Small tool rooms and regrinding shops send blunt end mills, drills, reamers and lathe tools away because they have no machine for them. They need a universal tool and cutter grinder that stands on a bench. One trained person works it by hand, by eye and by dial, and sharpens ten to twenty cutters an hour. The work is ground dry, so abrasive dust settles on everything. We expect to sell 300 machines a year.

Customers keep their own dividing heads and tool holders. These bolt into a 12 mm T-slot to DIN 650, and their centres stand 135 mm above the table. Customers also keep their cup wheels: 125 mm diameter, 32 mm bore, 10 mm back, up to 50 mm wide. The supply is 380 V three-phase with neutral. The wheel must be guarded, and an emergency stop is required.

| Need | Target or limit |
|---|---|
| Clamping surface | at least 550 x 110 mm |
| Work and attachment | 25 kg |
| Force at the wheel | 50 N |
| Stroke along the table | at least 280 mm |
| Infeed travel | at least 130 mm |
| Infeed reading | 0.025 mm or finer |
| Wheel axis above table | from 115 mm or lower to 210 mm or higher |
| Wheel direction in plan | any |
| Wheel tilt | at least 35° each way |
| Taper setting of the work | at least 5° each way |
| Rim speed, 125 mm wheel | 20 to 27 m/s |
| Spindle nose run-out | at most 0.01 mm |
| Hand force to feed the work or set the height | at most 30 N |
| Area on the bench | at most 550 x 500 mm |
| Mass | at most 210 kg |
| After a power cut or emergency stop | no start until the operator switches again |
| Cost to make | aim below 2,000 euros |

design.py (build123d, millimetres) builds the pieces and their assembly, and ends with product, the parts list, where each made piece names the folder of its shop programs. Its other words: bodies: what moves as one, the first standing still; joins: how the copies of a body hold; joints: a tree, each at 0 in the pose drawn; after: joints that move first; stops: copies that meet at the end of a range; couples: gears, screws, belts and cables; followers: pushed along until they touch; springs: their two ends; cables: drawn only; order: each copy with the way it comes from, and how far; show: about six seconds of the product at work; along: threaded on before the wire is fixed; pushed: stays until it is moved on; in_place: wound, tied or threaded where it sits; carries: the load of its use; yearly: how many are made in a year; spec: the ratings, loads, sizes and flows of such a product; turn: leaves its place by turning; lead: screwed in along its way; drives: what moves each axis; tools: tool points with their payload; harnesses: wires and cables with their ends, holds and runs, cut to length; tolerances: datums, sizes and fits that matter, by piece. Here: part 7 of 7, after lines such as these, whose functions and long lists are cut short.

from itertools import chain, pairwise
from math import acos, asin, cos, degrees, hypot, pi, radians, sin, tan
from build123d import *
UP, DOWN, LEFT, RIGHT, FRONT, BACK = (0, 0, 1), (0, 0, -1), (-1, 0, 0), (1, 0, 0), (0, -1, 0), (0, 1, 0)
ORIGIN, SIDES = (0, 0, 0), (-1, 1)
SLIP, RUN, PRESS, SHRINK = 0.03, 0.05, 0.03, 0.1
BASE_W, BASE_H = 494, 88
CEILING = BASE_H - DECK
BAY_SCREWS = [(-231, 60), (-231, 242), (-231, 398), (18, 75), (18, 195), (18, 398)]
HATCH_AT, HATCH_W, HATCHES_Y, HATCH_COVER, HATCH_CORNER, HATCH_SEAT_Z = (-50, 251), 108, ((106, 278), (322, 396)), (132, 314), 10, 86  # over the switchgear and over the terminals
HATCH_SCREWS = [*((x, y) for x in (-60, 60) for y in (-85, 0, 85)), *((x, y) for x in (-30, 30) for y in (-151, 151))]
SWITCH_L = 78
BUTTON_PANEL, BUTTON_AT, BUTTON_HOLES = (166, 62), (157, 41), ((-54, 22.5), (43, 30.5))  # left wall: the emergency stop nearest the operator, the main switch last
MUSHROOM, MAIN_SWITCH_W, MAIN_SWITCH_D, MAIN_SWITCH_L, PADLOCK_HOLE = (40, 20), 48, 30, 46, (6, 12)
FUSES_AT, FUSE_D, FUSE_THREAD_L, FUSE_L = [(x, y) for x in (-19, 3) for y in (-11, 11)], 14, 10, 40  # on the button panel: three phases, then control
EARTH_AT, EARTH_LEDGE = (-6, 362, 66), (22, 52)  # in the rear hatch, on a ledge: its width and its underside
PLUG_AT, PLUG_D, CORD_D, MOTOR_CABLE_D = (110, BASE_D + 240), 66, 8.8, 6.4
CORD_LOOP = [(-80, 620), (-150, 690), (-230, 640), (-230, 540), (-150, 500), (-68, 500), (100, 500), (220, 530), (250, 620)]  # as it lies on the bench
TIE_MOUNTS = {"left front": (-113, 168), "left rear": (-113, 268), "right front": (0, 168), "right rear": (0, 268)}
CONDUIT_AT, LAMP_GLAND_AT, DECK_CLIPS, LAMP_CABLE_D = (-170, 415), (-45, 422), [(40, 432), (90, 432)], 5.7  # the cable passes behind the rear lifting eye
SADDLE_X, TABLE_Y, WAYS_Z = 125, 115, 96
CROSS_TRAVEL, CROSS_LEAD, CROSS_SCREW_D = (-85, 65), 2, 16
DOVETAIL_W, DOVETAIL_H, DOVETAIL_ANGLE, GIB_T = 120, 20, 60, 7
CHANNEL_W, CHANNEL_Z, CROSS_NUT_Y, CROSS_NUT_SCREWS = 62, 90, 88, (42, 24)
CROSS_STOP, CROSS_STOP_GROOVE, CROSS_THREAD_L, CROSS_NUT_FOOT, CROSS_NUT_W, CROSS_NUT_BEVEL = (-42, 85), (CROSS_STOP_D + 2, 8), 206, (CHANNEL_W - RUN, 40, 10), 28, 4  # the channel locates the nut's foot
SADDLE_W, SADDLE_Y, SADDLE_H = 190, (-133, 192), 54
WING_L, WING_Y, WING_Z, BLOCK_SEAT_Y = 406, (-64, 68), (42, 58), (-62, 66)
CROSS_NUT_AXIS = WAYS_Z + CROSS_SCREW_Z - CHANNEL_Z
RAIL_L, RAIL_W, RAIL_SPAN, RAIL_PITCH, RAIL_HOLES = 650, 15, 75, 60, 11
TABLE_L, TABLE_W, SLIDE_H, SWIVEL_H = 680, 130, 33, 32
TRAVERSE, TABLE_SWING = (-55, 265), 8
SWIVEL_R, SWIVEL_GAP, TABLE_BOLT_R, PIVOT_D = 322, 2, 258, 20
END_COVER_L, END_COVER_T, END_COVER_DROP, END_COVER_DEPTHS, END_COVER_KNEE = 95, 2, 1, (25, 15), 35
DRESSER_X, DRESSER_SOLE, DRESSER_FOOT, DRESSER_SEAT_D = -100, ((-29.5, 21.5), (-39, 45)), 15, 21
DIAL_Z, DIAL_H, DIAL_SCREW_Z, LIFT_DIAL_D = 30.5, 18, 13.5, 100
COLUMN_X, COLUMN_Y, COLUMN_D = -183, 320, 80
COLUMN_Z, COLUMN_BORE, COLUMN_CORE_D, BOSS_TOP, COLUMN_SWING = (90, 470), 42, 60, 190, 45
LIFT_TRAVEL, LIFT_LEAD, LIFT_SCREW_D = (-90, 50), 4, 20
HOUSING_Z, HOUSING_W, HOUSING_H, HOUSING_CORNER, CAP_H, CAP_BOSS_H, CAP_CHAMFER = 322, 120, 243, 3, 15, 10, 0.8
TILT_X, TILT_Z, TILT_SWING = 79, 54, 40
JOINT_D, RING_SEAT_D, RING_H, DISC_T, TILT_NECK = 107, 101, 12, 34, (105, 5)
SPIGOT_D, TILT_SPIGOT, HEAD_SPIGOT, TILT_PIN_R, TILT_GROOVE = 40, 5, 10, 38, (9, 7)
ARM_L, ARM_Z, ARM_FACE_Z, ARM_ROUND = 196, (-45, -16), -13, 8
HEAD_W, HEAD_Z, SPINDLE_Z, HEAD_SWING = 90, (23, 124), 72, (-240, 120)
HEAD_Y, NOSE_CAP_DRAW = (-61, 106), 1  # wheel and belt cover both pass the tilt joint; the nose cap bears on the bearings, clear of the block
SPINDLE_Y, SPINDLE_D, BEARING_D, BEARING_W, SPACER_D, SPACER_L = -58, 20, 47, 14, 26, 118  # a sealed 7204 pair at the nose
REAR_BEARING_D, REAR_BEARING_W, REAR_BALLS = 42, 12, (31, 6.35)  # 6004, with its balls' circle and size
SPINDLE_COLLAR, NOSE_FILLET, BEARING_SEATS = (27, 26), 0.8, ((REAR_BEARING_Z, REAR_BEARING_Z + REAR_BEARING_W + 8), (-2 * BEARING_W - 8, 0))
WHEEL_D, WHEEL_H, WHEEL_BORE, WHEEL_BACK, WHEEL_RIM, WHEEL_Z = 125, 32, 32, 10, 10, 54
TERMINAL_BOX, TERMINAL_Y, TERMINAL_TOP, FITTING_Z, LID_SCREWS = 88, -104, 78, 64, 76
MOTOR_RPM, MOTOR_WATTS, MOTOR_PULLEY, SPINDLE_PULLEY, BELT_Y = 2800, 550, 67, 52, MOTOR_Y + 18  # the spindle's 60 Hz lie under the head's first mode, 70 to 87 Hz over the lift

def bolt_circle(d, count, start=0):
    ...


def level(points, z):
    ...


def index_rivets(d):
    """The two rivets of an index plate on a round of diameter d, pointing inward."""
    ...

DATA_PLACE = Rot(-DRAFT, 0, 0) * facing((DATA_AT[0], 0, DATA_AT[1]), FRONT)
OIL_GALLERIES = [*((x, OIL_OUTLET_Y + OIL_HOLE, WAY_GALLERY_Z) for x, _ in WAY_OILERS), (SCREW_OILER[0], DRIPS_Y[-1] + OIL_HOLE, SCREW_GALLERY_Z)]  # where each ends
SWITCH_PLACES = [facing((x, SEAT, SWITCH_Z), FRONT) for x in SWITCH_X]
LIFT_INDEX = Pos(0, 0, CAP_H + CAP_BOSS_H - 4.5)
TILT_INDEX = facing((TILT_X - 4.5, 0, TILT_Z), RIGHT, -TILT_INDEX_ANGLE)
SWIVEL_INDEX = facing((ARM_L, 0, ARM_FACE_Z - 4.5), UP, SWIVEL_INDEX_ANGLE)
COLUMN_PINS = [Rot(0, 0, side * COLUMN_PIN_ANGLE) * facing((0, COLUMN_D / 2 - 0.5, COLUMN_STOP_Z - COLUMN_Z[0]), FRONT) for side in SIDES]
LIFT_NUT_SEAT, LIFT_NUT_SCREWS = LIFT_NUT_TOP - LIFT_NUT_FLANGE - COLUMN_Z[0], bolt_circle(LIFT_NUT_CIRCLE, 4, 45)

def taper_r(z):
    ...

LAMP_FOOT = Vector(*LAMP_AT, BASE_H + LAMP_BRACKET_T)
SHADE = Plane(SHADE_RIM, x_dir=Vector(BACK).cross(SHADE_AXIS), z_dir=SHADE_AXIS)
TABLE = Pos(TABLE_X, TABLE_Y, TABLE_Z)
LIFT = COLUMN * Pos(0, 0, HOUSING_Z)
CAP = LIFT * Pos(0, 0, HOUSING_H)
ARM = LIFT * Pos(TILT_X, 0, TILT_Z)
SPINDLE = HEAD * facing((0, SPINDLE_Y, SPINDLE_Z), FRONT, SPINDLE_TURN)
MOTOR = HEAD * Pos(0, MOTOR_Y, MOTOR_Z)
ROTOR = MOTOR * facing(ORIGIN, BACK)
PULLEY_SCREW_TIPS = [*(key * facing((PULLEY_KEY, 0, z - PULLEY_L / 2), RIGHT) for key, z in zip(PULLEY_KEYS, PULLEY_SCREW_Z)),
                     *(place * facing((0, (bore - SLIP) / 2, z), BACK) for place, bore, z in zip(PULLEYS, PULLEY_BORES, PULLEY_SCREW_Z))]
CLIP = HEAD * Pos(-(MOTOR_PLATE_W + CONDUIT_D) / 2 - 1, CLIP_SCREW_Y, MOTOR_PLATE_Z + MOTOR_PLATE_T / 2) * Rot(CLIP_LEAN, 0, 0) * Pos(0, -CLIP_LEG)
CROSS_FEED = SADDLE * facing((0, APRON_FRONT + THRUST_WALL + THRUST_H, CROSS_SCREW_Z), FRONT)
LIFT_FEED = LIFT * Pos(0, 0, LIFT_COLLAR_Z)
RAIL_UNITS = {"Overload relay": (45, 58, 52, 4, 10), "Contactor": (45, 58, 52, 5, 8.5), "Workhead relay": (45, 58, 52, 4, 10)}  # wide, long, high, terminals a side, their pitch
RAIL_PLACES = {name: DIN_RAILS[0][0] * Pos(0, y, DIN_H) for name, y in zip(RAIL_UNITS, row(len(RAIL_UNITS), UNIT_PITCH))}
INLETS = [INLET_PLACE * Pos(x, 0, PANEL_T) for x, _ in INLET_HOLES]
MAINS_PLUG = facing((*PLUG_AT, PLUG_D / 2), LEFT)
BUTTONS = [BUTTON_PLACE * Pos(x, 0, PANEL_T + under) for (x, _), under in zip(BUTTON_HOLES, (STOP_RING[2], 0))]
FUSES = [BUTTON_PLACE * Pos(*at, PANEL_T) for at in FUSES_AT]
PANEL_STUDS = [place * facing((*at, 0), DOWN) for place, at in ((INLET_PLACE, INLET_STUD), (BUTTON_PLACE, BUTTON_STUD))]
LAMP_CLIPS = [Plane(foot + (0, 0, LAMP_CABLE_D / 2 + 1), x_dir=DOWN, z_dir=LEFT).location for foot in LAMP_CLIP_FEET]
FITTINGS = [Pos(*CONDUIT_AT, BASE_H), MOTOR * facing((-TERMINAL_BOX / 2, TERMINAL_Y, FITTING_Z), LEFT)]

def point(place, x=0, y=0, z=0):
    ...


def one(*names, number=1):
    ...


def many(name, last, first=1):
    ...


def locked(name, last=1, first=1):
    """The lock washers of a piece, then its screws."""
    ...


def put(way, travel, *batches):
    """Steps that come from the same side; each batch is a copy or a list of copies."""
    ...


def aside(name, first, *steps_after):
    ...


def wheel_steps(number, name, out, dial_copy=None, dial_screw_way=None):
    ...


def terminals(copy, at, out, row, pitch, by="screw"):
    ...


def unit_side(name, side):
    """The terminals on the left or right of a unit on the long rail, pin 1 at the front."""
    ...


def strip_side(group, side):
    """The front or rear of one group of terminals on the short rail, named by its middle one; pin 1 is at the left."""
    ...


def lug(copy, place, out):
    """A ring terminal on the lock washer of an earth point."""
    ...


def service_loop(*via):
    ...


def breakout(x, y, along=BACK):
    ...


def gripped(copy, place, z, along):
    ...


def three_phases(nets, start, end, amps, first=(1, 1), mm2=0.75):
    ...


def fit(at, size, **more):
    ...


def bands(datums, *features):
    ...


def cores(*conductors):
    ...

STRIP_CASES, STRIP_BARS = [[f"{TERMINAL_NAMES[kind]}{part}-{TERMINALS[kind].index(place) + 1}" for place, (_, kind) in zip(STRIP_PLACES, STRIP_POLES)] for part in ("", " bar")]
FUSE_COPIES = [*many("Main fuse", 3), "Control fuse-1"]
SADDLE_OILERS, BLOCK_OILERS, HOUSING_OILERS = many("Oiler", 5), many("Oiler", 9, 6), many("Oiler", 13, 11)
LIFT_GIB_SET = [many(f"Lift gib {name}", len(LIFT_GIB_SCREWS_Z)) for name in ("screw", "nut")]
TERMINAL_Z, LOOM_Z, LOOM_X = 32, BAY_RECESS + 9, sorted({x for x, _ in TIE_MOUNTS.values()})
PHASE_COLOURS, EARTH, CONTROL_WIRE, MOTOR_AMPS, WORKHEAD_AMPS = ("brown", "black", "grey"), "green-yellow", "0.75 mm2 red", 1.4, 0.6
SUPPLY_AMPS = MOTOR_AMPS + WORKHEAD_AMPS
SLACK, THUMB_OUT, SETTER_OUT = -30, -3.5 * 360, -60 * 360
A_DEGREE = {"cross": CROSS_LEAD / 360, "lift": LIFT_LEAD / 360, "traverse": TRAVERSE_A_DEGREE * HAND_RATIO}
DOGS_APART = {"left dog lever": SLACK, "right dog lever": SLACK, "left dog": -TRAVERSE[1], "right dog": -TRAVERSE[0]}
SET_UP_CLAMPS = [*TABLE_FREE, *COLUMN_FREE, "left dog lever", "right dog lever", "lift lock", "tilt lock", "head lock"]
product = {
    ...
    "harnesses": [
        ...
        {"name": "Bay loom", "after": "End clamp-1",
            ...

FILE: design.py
         "ends": {**{group: strip_side(group, -1) for group in ("mains", "motor", "lamp")},
                  **{f"fuse{k}": terminals(copy, point(place, z=-FUSE_L), RIGHT, BACK, 8, "spade 4.8") for k, (copy, place) in enumerate(zip(FUSE_COPIES, FUSES), 1)},
                  "contactor_in": unit_side("Contactor", -1), "contactor_out": unit_side("Contactor", 1),
                  "overload_in": unit_side("Overload relay", 1), "overload_out": unit_side("Overload relay", -1),
                  "relay_in": unit_side("Workhead relay", 1), "relay_out": unit_side("Workhead relay", -1),
                  "wheel_switch": terminals("Cam switch-1", point(SWITCH_PLACES[0], z=-SWITCH_L), BACK, RIGHT, 4.5),
                  "work_switch": terminals("Cam switch-2", point(SWITCH_PLACES[1], z=-SWITCH_L), BACK, RIGHT, 4.5),
                  "stop": terminals("Emergency stop-1", point(BUTTONS[0], z=-36), RIGHT, BACK, 9),
                  "isolator": terminals("Main switch-1", point(BUTTONS[1], z=-MAIN_SWITCH_L), RIGHT, BACK, 4.5),
                  "socket": terminals("Workhead socket-1", point(INLETS[1], z=-36), FRONT, RIGHT, 4.5),
                  "earth": lug("Earth screw-1", Pos(EARTH_AT), FRONT), "button_earth": lug("Earth stud-2", PANEL_STUDS[1], UP)},
         "holds": {**{name: {"tie": f"Tie mount-{k}", "at": [*at, LOOM_Z], "along": list(BACK)} for k, (name, at) in enumerate(TIE_MOUNTS.items(), 1)},
                   **{f"{side}{k}": breakout(x, place.position.Y) for side, x in zip("lr", LOOM_X) for k, place in enumerate(RAIL_PLACES.values(), 1)},
                   "panel": {"at": [-150, 149, BUTTON_AT[1]], "along": list(RIGHT)}, "b1": breakout(-80, 312, RIGHT), "b2": breakout(-30, 312, RIGHT)},
         "runs": [service_loop("wheel_switch", 210, [-148, 114, 50], [-124, 116, 56], [-104, 90, 56], [-98, 64, 38], [-106, 88, 18], "l1"),
                  service_loop("work_switch", 210, [-36, 106, 50], [-14, 110, 58], [-4, 85, 57], [-7, 56, 38], [-6, 82, 17], "r1"),
                  service_loop("l3", 165, [-142, 222, 20], [-140, 200, 46], [-114, 182, 58], [-116, 154, 52], "panel"),
                  ["l1", 25, "left front", 25, "l2", 50, "l3", 29, "left rear", 59, "b1", 52, "b2"], ["r1", 25, "right front", 25, "r2", 50, "r3", 30, "right rear", 60, "b2"],
                  ["l1", 45, "overload_out"], ["l2", 45, "contactor_in"], ["l3", 45, "relay_out"], ["r1", 45, "overload_in"], ["r2", 45, "contactor_out"], ["r3", 45, "relay_in"],
                  *[["panel", 50, f"fuse{k}"] for k in (1, 2, 3, 4)], ["panel", 80, "stop"], ["panel", 78, "isolator"], ["panel", 115, [-222, 176, 54], "button_earth"],
                  ["b1", 37, "motor"], ["b2", 53, "mains"], ["b2", 39, "lamp"], ["b2", 185, [4, 306, 24], [-2, 282, 30], [-20, 300, 30], [-14, 345, 36], "socket"], ["b2", 80, "earth"]],
         "wires": [*three_phases("L1 L2 L3", "mains", "isolator", SUPPLY_AMPS, mm2=1.5),
                   *[[net, start, end, f"{mm2} mm2 {colour}", SUPPLY_AMPS] for k, colour in enumerate(PHASE_COLOURS, 1)
                     for net, start, end, mm2 in ((f"1L{k}", f"isolator.{3 + k}", f"fuse{k}.1", 1.5), (f"2L{k}", f"fuse{k}.2", f"contactor_in.{k}", 0.75))],
                   *three_phases("3L1 3L2 3L3", "contactor_out", "overload_in", MOTOR_AMPS), *three_phases("3L1 3L2 3L3", "contactor_out", "work_switch", WORKHEAD_AMPS),
                   *three_phases("4L1 4L2 4L3", "overload_out", "wheel_switch", MOTOR_AMPS), *three_phases("U1 V1 W1", "wheel_switch", "motor", MOTOR_AMPS, (4, 1)),
                   *three_phases("5L1 5L2 5L3", "work_switch", "relay_in", WORKHEAD_AMPS, (4, 1)), *three_phases("U2 V2 W2", "relay_out", "socket", WORKHEAD_AMPS),
                   *[[net, start, end, CONTROL_WIRE, 0.1] for net, start, end in (
                       ("2L1", "contactor_in.1", "fuse4.1"), ("C1", "fuse4.2", "relay_out.4"), ("C1", "relay_out.4", "lamp.1"), ("C2", "relay_in.4", "overload_in.4"),
                       ("C3", "overload_out.4", "stop.2"), ("C4", "stop.1", "wheel_switch.7"), ("C4", "wheel_switch.7", "contactor_in.4"), ("C5", "wheel_switch.8", "work_switch.7"),
                       ("C6", "work_switch.8", "contactor_out.4"), ("C6", "work_switch.8", "contactor_out.5"))],
                   ["N", "mains.4", "contactor_in.5", "0.75 mm2 blue", 0.1], ["N", "contactor_in.5", "lamp.2", "0.75 mm2 blue", 0.1],
                   *[["PE", start, end, f"1.5 mm2 {EARTH}"] for start, end in (("mains.5", "earth.1"), ("lamp.3", "socket.4"), ("motor.4", "button_earth.1"))]]},
        {"name": "Inlet bond", "after": "End clamp-1",
         "ends": {"strip": strip_side("bond", 1), "stud": lug("Earth stud-1", PANEL_STUDS[0], UP)},
         "runs": [["strip", 140, [-28, 402, 26], [-6, 412, 14], [-16, 428, 16], [-32, 416, 44], [-36, 428, 60], "stud"]], "wires": [["PE", "strip.1", "stud.1", f"1.5 mm2 {EARTH}"]]},
        {"name": "Mains cord", "after": "Switch knob-1",
         "ends": {"strip": strip_side("mains", 1), "supply": {"on": "Mains plug-1", "by": "mould", "at": point(MAINS_PLUG), "out": list(RIGHT)}},
         "holds": {"gland": gripped("Mains gland-1", INLETS[0], 8, BACK)},
         "runs": [["strip", 75, "gland", 1230, *map(list, level(CORD_LOOP, CORD_D / 2)), "supply"]],
         "cables": [{"kind": "5x1.5 flex cable", "d": CORD_D, "from": "supply", "to": "strip",
                     "cores": cores(*[(net, colour, SUPPLY_AMPS) for net, colour in zip(("L1", "L2", "L3"), PHASE_COLOURS)], ("N", "blue", 0.2), ("PE", EARTH, 0))}]},
        {"name": "Lamp cable", "after": "Cable clip-1",
         "ends": {"strip": strip_side("lamp", 1), "lamp": {"on": "Lamp foot-1", "by": "mould", "at": point(Pos(LAMP_FOOT), -14.8, 0, 10), "out": list(LEFT)}},  # the lamp's own cord, through a grommet
         "holds": {"gland": gripped("Lamp gland-1", Pos(*LAMP_GLAND_AT, BASE_H), 7, UP), **{f"clip{k}": gripped(f"Cable clip-{k}", place, 0, RIGHT) for k, place in enumerate(LAMP_CLIPS, 1)}},
         "runs": [["strip", 82, "gland", 110, "clip1", 50, "clip2", 130, "clip3", 63, "lamp"]],
         "cables": [{"kind": "3x0.75 flex cable", "d": LAMP_CABLE_D, "from": "strip", "to": "lamp", "cores": cores(("C1", "brown", 0.1), ("N", "blue", 0.1), ("PE", EARTH, 0))}]},
        {"name": "Motor cable", "after": "Clip screw-1",
         "ends": {"strip": strip_side("motor", 1), "jacket": {"by": "strip", "body": "head", "at": point(MOTOR, -32, TERMINAL_Y, FITTING_Z), "along": list(RIGHT)},
                  "motor": terminals("Terminal board-1", point(MOTOR, 14, TERMINAL_Y, FITTING_Z), LEFT, BACK, 10),
                  "earth": terminals("Motor-1", point(MOTOR, -2, TERMINAL_Y + 27, FITTING_Z), LEFT, BACK, 10)},
         "holds": {"base": gripped("Conduit fitting-1", FITTINGS[0], 15, UP), "clip": gripped("Conduit clip-1", CLIP, 0, Plane(CLIP).z_dir), "box": gripped("Conduit fitting-2", FITTINGS[1], 15, RIGHT)},
         "runs": [["strip", 150, [-130, 420, 40], [*CONDUIT_AT, CEILING - 6], "base"],
                  {"via": ["base", 750, [-205, 500, 200], [-195, 555, 285], [-130, 525, 330], [-80, 465, 358], [-18, 385, 413], "clip"], "cover": "conduit 12"},
                  {"via": ["clip", 206, [-12, 316, 545], [-30, 320, 572], [-36, 322, 596], [-31, 324, 616], [-16, 326, 633], "box"], "cover": "conduit 12"},
                  ["box", 27, "jacket", 47, "motor"], ["jacket", 46, "earth"]],
         "wires": [*three_phases("U1 V1 W1", "jacket", "motor", MOTOR_AMPS), ["PE", "jacket.4", "earth.1", f"0.75 mm2 {EARTH}"]],
         "cables": [{"kind": "4x0.75 flex cable", "d": MOTOR_CABLE_D, "from": "strip", "to": "jacket",
                     "cores": cores(*[(net, colour, MOTOR_AMPS) for net, colour in zip(("U1", "V1", "W1"), PHASE_COLOURS)], ("PE", EARTH, 0))}]},
    ],
    "order": [
        {"put": ["Base-1"]},
        *put(FRONT, 20, "Data plate-1"), *put(Plane(DATA_PLACE).z_dir, 20, many("Rivet", 4)),
        aside("switchgear", "Bay cover-1", *put(DOWN, 15, many("DIN rail stud", 4)),
              *put(UP, 30, one("DIN rail", "Short DIN rail"), many("DIN rail lock washer", 4), many("DIN rail nut", 4), many("Tie mount", len(TIE_MOUNTS)),
                   one(*RAIL_UNITS), *[STRIP_CASES[k::2] + STRIP_BARS[k::2] for k in (0, 1)], many("End clamp", 4))),
        *put(DOWN, 90, "@switchgear", *locked("Bay cover", len(BAY_SCREWS))), *put(UP, 40, "Earth lock washer-1", "Earth screw-1"),
        aside("inlet", "Inlet panel-1", *put(BACK, 50, one("Earth stud", "Mains gland", "Workhead socket")), *put(FRONT, 50, one("Gland nut", "Device nut"), "Earth lock washer-2", "Earth nut-1")),
        *put(BACK, 50, "@inlet", *locked("Panel", 4)),
        aside("buttons", "Button panel-1", *put(LEFT, 50, ["Earth stud-2", "Yellow ring-1"], "Emergency stop-1", one("Main switch", "Main switch handle"), FUSE_COPIES),
              *put(RIGHT, 50, ["Device nut-2", "Main switch nut-1"], many("Holder nut", len(FUSES)), "Earth lock washer-3", "Earth nut-2")),
        *put(LEFT, 60, "@buttons", *locked("Panel", 8, 5)), *put(UP, 80, "Mains plug-1"),
        *put(FRONT, 90, many("Cam switch", 2), many("Switch screw", 8), many("Switch plate", 2), many("Switch knob", 2), many("Knob screw", 2)),
        *put(UP, 50, one("Lamp gland", "Conduit fitting"), "Cross nut-1", many("Cross nut screw", 4)),

        aside("saddle", "Saddle-1", *put(UP, 20, SADDLE_OILERS), *put(FRONT, 20, many("Oil plug", len(OIL_GALLERIES)), one("Left way felt", "Right way felt")),
              *put(LEFT, 20, BLOCK_OILERS[:2]), *put(RIGHT, 20, BLOCK_OILERS[2:]), *put(FRONT, 120, "Pinion bush-2", "Pinion bush-1"), *put(UP, 50, "Pinion-1"),
              *put(FRONT, 160, "Pinion shaft-1", "Reduction gear-1"), *put(UP, 40, many("Gear pin", 3, 2)),
              aside("idler gear", "Idler gear-1", *put(FRONT, 20, "Idler bush-1")),
              aside("idler", "Idler bracket-1", *put(FRONT, 30, "@idler gear", "Idler stud-1")), *put(UP, 40, "@idler", many("Idler screw", 2)),
              aside("slide table", "Slide table-1", *put(DOWN, 30, "Rack-1", many("Rail", 2), many("Rail screw", 2 * RAIL_HOLES)), *put(UP, 40, many("Rack screw", 4), "Table pivot-1"),
                    *[{"put": [f"Swivel nut-{k}"], "turn": {"at": point(TABLE), "axis": list(UP), "angle": side * 4}, "from": list(DOWN), "travel": 50} for k, side in enumerate(SIDES, 1)],
                    *put(UP, 40, many("Swivel nut circlip", 2), "Swivel table-1", many("Table clamp bolt", 2)),
                    *put(LEFT, 400, many("Rail block", 2)), *put(RIGHT, 150, many("Rail block", 4, 3)),
                    *put(BACK, 30, "Skirt-2", many("Skirt screw", 14, 8), many("Table lug", 2), many("Table lug screw", 4))),
              *put(UP, 50, "@slide table"), *put(DOWN, 70, many("Block screw", 16)),
              *put(UP, 60, "Buffer post-1", many("Buffer post screw", 2)), *put(LEFT, 15, "Buffer-1"), *put(RIGHT, 15, "Buffer-2")),
        *put(FRONT, 330, "@saddle"), *put(BACK, 350, "Gib-1"), *put(RIGHT, 60, many("Gib screw", 4), many("Gib nut", 4), "Cross lock lever-1"),
        *put(BACK, 100, "Way wiper-1", "Wiper plate-1", many("Wiper screw", 4)),
        aside("apron", "Apron-1", *put(FRONT, 120, "Feed bush-1", "Traverse sleeve-1", "Traverse shaft-1"), *put(BACK, 30, "Hand gear-1"), *put(UP, 40, ["Gear pin-1", "Oiler-10"])),
        {"put": ["Cross screw-1"], "from": list(FRONT), "travel": CROSS_THREAD_L + 10, "lead": CROSS_LEAD, "at": point(CROSS_FEED)},
        *put(FRONT, 260, "Thrust bearing washer-1", "Thrust bearing race-1", "@apron", many("Apron dowel", 2), many("Apron screw", 2), "Thrust bearing race-2",
             "Thrust bearing washer-2", "Feed locknut-1", "Feed locknut-2", "Index collar-1", many("Index collar screw", 2)),
        *put(LEFT, 110, "Gear pan-1"), *put(LEFT, 20, *locked("Gear pan", 2)), *put(UP, 30, "Gear cover-1", *locked("Gear cover", 2)),
        *wheel_steps(1, "cross wheel", FRONT, "Cross dial-1", UP), *wheel_steps(3, "traverse wheel", FRONT),

        *put(FRONT, 15, "Skirt-1", many("Skirt screw", 7)),
        *put(UP, 70, "Cross stop screw-1", "Stop block-1", many("Stop block screw", 2), many("End block", 2), many("End block screw", 4), one("Table scale", "Table index")),
        *put(LEFT, 20, "End cover-1", *locked("End cover", 2)), *put(RIGHT, 20, "End cover-2", *locked("End cover", 4, 3)),
        aside("left dog", "Left dog-1", *put(RIGHT, 40, "Plunger spring-1", "Plunger-1"), *put(BACK, 15, "Dog pin-1")),
        aside("right dog", "Right dog-1", *put(LEFT, 40, "Plunger spring-2", "Plunger-2"), *put(BACK, 15, "Dog pin-2")),
        *put(RIGHT, 300, "T-nut-1", "T-nut-2"),
        *put(FRONT, 35, "@left dog", "@right dog", many("Dog lever", 2), "Setter screw-1"),
        aside("setter", "T-nut-3", *put(FRONT, 45, "Setter stud-1", "Setter bracket-1")), *put(RIGHT, 70, "@setter"), *put(FRONT, 20, "Setter nut-1"),
        {"put": ["Dresser bolt-1"], "path": [[-TABLE_BOLT_R - DRESSER_X, 0, 0], [0, 0, 30]]},
        *put(UP, 40, "Dresser stand-1", "Dresser washer-1", "Dresser nut-1", "Diamond pen-1", "Pen cap-1"), *put(LEFT, 25, "Pen screw-1"),

        aside("column", "Column-1", *[step for k, place in enumerate(COLUMN_PINS, 1) for step in put(-Plane(place).z_dir, 15, f"Column stop pin-{k}")]),
        *put(UP, 120, "Column scale-1", many("Rivet", 8, 5), "@column"), *put(BACK, 30, "Column stop screw-1", many("Pad", 2), many("Column clamp screw", 2)),
        aside("lift screw", "Lift screw-1", {"put": ["Lift nut-1"], "from": list(DOWN), "travel": 100, "lead": LIFT_LEAD, "at": point(LIFT_FEED)},
              *put(DOWN, 100, "Stop collar-1", *locked("Stop collar"))),
        aside("housing", "Lift housing-1", {"put": ["Column wiper-1"], "in_place": "wound"}),
        *put(UP, 340, "@lift screw", many("Lift nut screw", 4), "@housing", "Lift gib-1", "Thrust bearing washer-3", "Thrust bearing race-3"),
        *put(BACK, 30, *many("Guide key", 2), many("Guide key washer", 4), many("Guide key screw", 4), [*HOUSING_OILERS[:2], "Grease plug-1"]),
        *put(LEFT, 40, *LIFT_GIB_SET, HOUSING_OILERS[2], "Lift lock lever-1"),
        aside("lift cap", "Lift cap-1", *put(UP, 30, "Feed bush-2")),
        *put(UP, 100, "@lift cap", many("Lift cap screw", 4), "Thrust bearing race-4", "Thrust bearing washer-4", "Feed locknut-3", "Feed locknut-4"),
        *wheel_steps(2, "lift wheel", UP, "Lift dial-1", BACK),
        aside("arm", "Arm-1", *put(LEFT, 30, "Scale ring-1")), *put(RIGHT, 70, "Tilt stop pin-1", "@arm", "Tilt washer-1", "Tilt bolt-1"),
        *put(FRONT, 15, ["Name plate-1", "Lift index-1", *many("Joint index", 2)]),
        *[step for k, place in enumerate((index * hole for index, d in ((CAP * LIFT_INDEX, LIFT_DIAL_D), (LIFT * TILT_INDEX, JOINT_D), (ARM * SWIVEL_INDEX, JOINT_D)) for hole in index_rivets(d)), 9)
          for step in put(-Plane(place).z_dir, 15, f"Rivet-{k}")],

        aside("head", "Spindle block-1", *put(DOWN, 30, "Scale ring-2"),
              aside("spindle", "Spindle-1", *put(BACK, 230, *[one("Nose bearing inner ring", "Nose bearing outer ring", number=k) for k in (1, 2)], "Bearing spacer-1"),
                    *put(Plane(SPINDLE).x_dir, 10, "Drive pin-1")),
              *put(FRONT, 240, "@spindle", "Nose cap-1", many("Bearing cap screw", 4)),
              *put(BACK, 70, one("Rear bearing inner ring", "Rear bearing outer ring"), "Spindle locknut-1", "Wave spring-1", "Rear cap-1", many("Bearing cap screw", 8, 5)),
              *put(UP, 70, many("Motor cheek", 2), "Motor plate-1", many("Motor plate screw", 4))),
        *put(UP, 40, "Stop roller-1", "@head"), *put(DOWN, 45, "Head lock washer-1", "Head lock lever-1"),
        aside("motor", one("Motor", "Motor shaft", "Terminal board"), *put(FRONT, 90, "Fan cowl-1", many("Cowl screw", 4)), *put(LEFT, 20, "Conduit fitting-2")),
        *put(UP, 24, "@motor"),
        *[{"put": many(name, last, last - 1), "path": [[0, 0, rise], [side * 40, 0, 0]]} for name, rise in (("Motor washer", 3), ("Motor bolt", 21)) for side, last in ((-1, 2), (1, 4))],
        *put(BACK, 60, "Belt plate-1", many("Pillar", 2)), *put(Plane(ROTOR).x_dir, 10, "Pulley key-1"), *put(Plane(SPINDLE).x_dir, 10, "Pulley key-2"),
        *put(BACK, 50, one("Motor pulley", "Spindle pulley")), *[step for k, tip in enumerate(PULLEY_SCREW_TIPS, 1) for step in put(Plane(tip).z_dir, 15, f"Pulley set screw-{k}")],
        {"put": ["Belt-1"], "in_place": "wound"},  # it is slipped on while the motor plate is let down; the jack screw then tightens it, and the cheeks' bolts lock the plate
        {"put": ["Jack nut-1"], "path": [[0, 0, 4], [-30, 0, 0]]}, *put(DOWN, 50, "Jack screw-1"),
        *put(LEFT, 30, many("Cheek washer", 2), many("Cheek bolt", 2)), *put(RIGHT, 30, many("Cheek washer", 4, 3), many("Cheek bolt", 4, 3)),
        *put(BACK, 60, "Belt cover-1", *locked("Belt cover", 2)),
        *put(FRONT, 110, "Guard arm-1", "Circlip-1", "Guard rod-1"), *put(DOWN, 30, "Guard arm screw-1"), *put(BACK, 20, "Guard rod nut-1"),
        *put(FRONT, 70, many("Guard pillar", 2), "Guard back-1", *locked("Guard back", 2)),
        *put(FRONT, 90, "Wheel hub-1", "Hub screw-1", one("Cup wheel", "Diamond rim"), "Wheel flange-1", *locked("Flange", 3), "Wheel guard-1"),
        *put(RIGHT, 20, one("Thumb screw", "Thumb knob")), *put(LEFT, 20, "Conduit clip-1", *locked("Clip")),

        aside("lamp", one("Lamp foot", "Gooseneck", "Lamp shade", "Lamp holder"), *put(-SHADE.z_dir, 130, "Bulb-1")),
        *put(UP, 30, "Lamp bracket-1", *locked("Lamp bracket", 2), "@lamp", *[many(name, len(LAMP_CLIPS)) for name in ("Cable clip", "Cable clip washer", "Cable clip screw")]),
        *[{"put": [f"Lamp screw-{k}"], "path": [[0, 0, 15], [x, y, 0]]} for k, (x, y) in enumerate(bolt_circle(60, 4, 45), 1)],
        *put(UP, 30, "Terminal lid-1", *locked("Terminal lid", 4)), *put(UP, 60, "Way cover-1", *locked("Way cover", 3)),
        *[{"put": [copy], "path": [[0, 0, 30], [0, HATCH_COVER[1], 0]]} for copy in one("Hatch gasket", "Hatch cover")], *put(UP, 15, *locked("Hatch cover", len(HATCH_SCREWS))),
    ],
    "show": [
        {"move": dict.fromkeys([*SET_UP_CLAMPS, "cross lock", "setter nut"], SLACK), "seconds": 0.3},
        {"move": {"setter": 30, "main switch": 90}, "seconds": 0.2},
        {"move": {**DOGS_APART, "lift wheel": LIFT_TRAVEL[1] / A_DEGREE["lift"], "column swivel": -10, "head swivel": 75, "head tilt": 12, "table swivel": -6}, "seconds": 1.3},
        {"move": {"lift wheel": 38 / A_DEGREE["lift"], "column swivel": 0, "head swivel": 5, "head tilt": 0, "table swivel": 0}, "seconds": 1.1},
        {"move": {**dict.fromkeys(SET_UP_CLAMPS, 0), "wheel switch": 60}, "light": True, "seconds": 0.4},
        {"move": {"motor": -1080, "cross wheel": 45 / A_DEGREE["cross"]}, "seconds": 0.8, "steady": True},
        {"move": {"motor": -2880, "traverse wheel": TRAVERSE[1] / A_DEGREE["traverse"]}, "seconds": 1.4, "steady": True},
        {"move": {"motor": -4680, "traverse wheel": TRAVERSE[0] / A_DEGREE["traverse"]}, "seconds": 1.5, "steady": True},
    ],

    "tolerances": {
        "Base": bands([(SADDLE_X + DOVETAIL_W / 2 + 15, TABLE_Y, WAYS_Z)], fit((COLUMN_X + COLUMN_D / 2, COLUMN_Y, BOSS_TOP - 10), "H7", position=0.1),
                      {"at": [SADDLE_X, CROSS_NUT_Y, CHANNEL_Z], "place": 0.05}),
        "Cross nut": bands([ORIGIN, (CROSS_NUT_FOOT[0] / 2, 0, CROSS_NUT_FOOT[2] / 2)], fit((0, 0, CROSS_NUT_AXIS), "H11", d=CROSS_SCREW_D - CROSS_LEAD, position=0.1)),
        "Saddle": bands([(SADDLE_W / 2 - 20, 0, 0)], {"at": [0, 0, WING_Z[1]], "place": 0.03}),
        "Slide table": bands([(RAIL_PITCH / 2, RAIL_SPAN / 2, 0)], {"at": [0, TABLE_W / 4, SLIDE_H], "place": 0.01}),
        "Swivel table": bands([(0, TABLE_W / 4, 0)], {"at": [0, TABLE_W / 4, SWIVEL_H], "place": 0.01}),
        "Column": bands([(0, (SLIP - COLUMN_D) / 2, 10)], fit((0, (SLIP - COLUMN_D) / 2, LIFT_NUT_SEAT), "h6", ra=0.4)),
        "Lift housing": bands([(0, -COLUMN_D / 2, HOUSING_H / 2)], fit((0, -COLUMN_D / 2, HOUSING_H / 2), "H6", ra=0.4), fit((TILT_X - 3, SPIGOT_D / 2, TILT_Z), "H7")),
        "Arm": bands([(0, 0, -TILT_PIN_R)], fit((-2, (SPIGOT_D - SLIP) / 2, 0), "h8"), fit((RING_H / 2, (RING_SEAT_D + SHRINK) / 2, 0), "h8"), fit((ARM_L, SPIGOT_D / 2, ARM_FACE_Z - 5), "H7")),
        "Scale ring": bands([(RING_SEAT_D / 2 + 1, 0, 0)], fit((RING_SEAT_D / 2, 0, RING_H / 2), "H7")),
        "Spindle block": bands([(BEARING_D / 2, SPINDLE_Y + BEARING_W, SPINDLE_Z)],
                               *[fit((d / 2, y, SPINDLE_Z), "H6", position=0.015) for d, y in ((BEARING_D, SPINDLE_Y + BEARING_W), (REAR_BEARING_D, HEAD_Y[1] - 10))],
                               fit(((RING_SEAT_D + SHRINK) / 2, 0, RING_H / 2), "h8")),
        "Spindle": bands([(SPINDLE_D / 2, 0, -BEARING_W)], *[fit((SPINDLE_D / 2, 0, sum(seat) / 2), [0, 0.009], ra=0.4) for seat in BEARING_SEATS]),
        "Wheel hub": bands([(-taper_r(WHEEL_Z), 0, WHEEL_Z)], fit(((WHEEL_BORE - SLIP) / 2, 0, WHEEL_Z + WHEEL_BACK / 2), "h6", position=0.01, ra=0.4)),
        "together": [["Saddle", "Apron"]],
    },
    "spec": {"size": [TABLE_L + 2 * END_COVER_L, None, 705], "grams": 188000, "volts": 380, "watts": MOTOR_WATTS, "rpm": round(MOTOR_RPM * MOTOR_PULLEY / SPINDLE_PULLEY),
             "mates": [["Swivel table-1", "T-slot 12"], ["Motor plate-1", "IEC 71 base"]],
             "work": [{"drive": f"{name} wheel", "by": "hand", "out": name, "travel": ends[1] - ends[0], "newtons": newtons}
                      for name, ends, newtons in (("traverse", TRAVERSE, 100), ("cross", CROSS_TRAVEL, 500), ("lift", LIFT_TRAVEL, 500))],
             "loads": [{"on": "Cup wheel-1", "newtons": 60, "way": list(BACK), "at": point(SPINDLE, z=WHEEL_Z + WHEEL_H)}]},
}
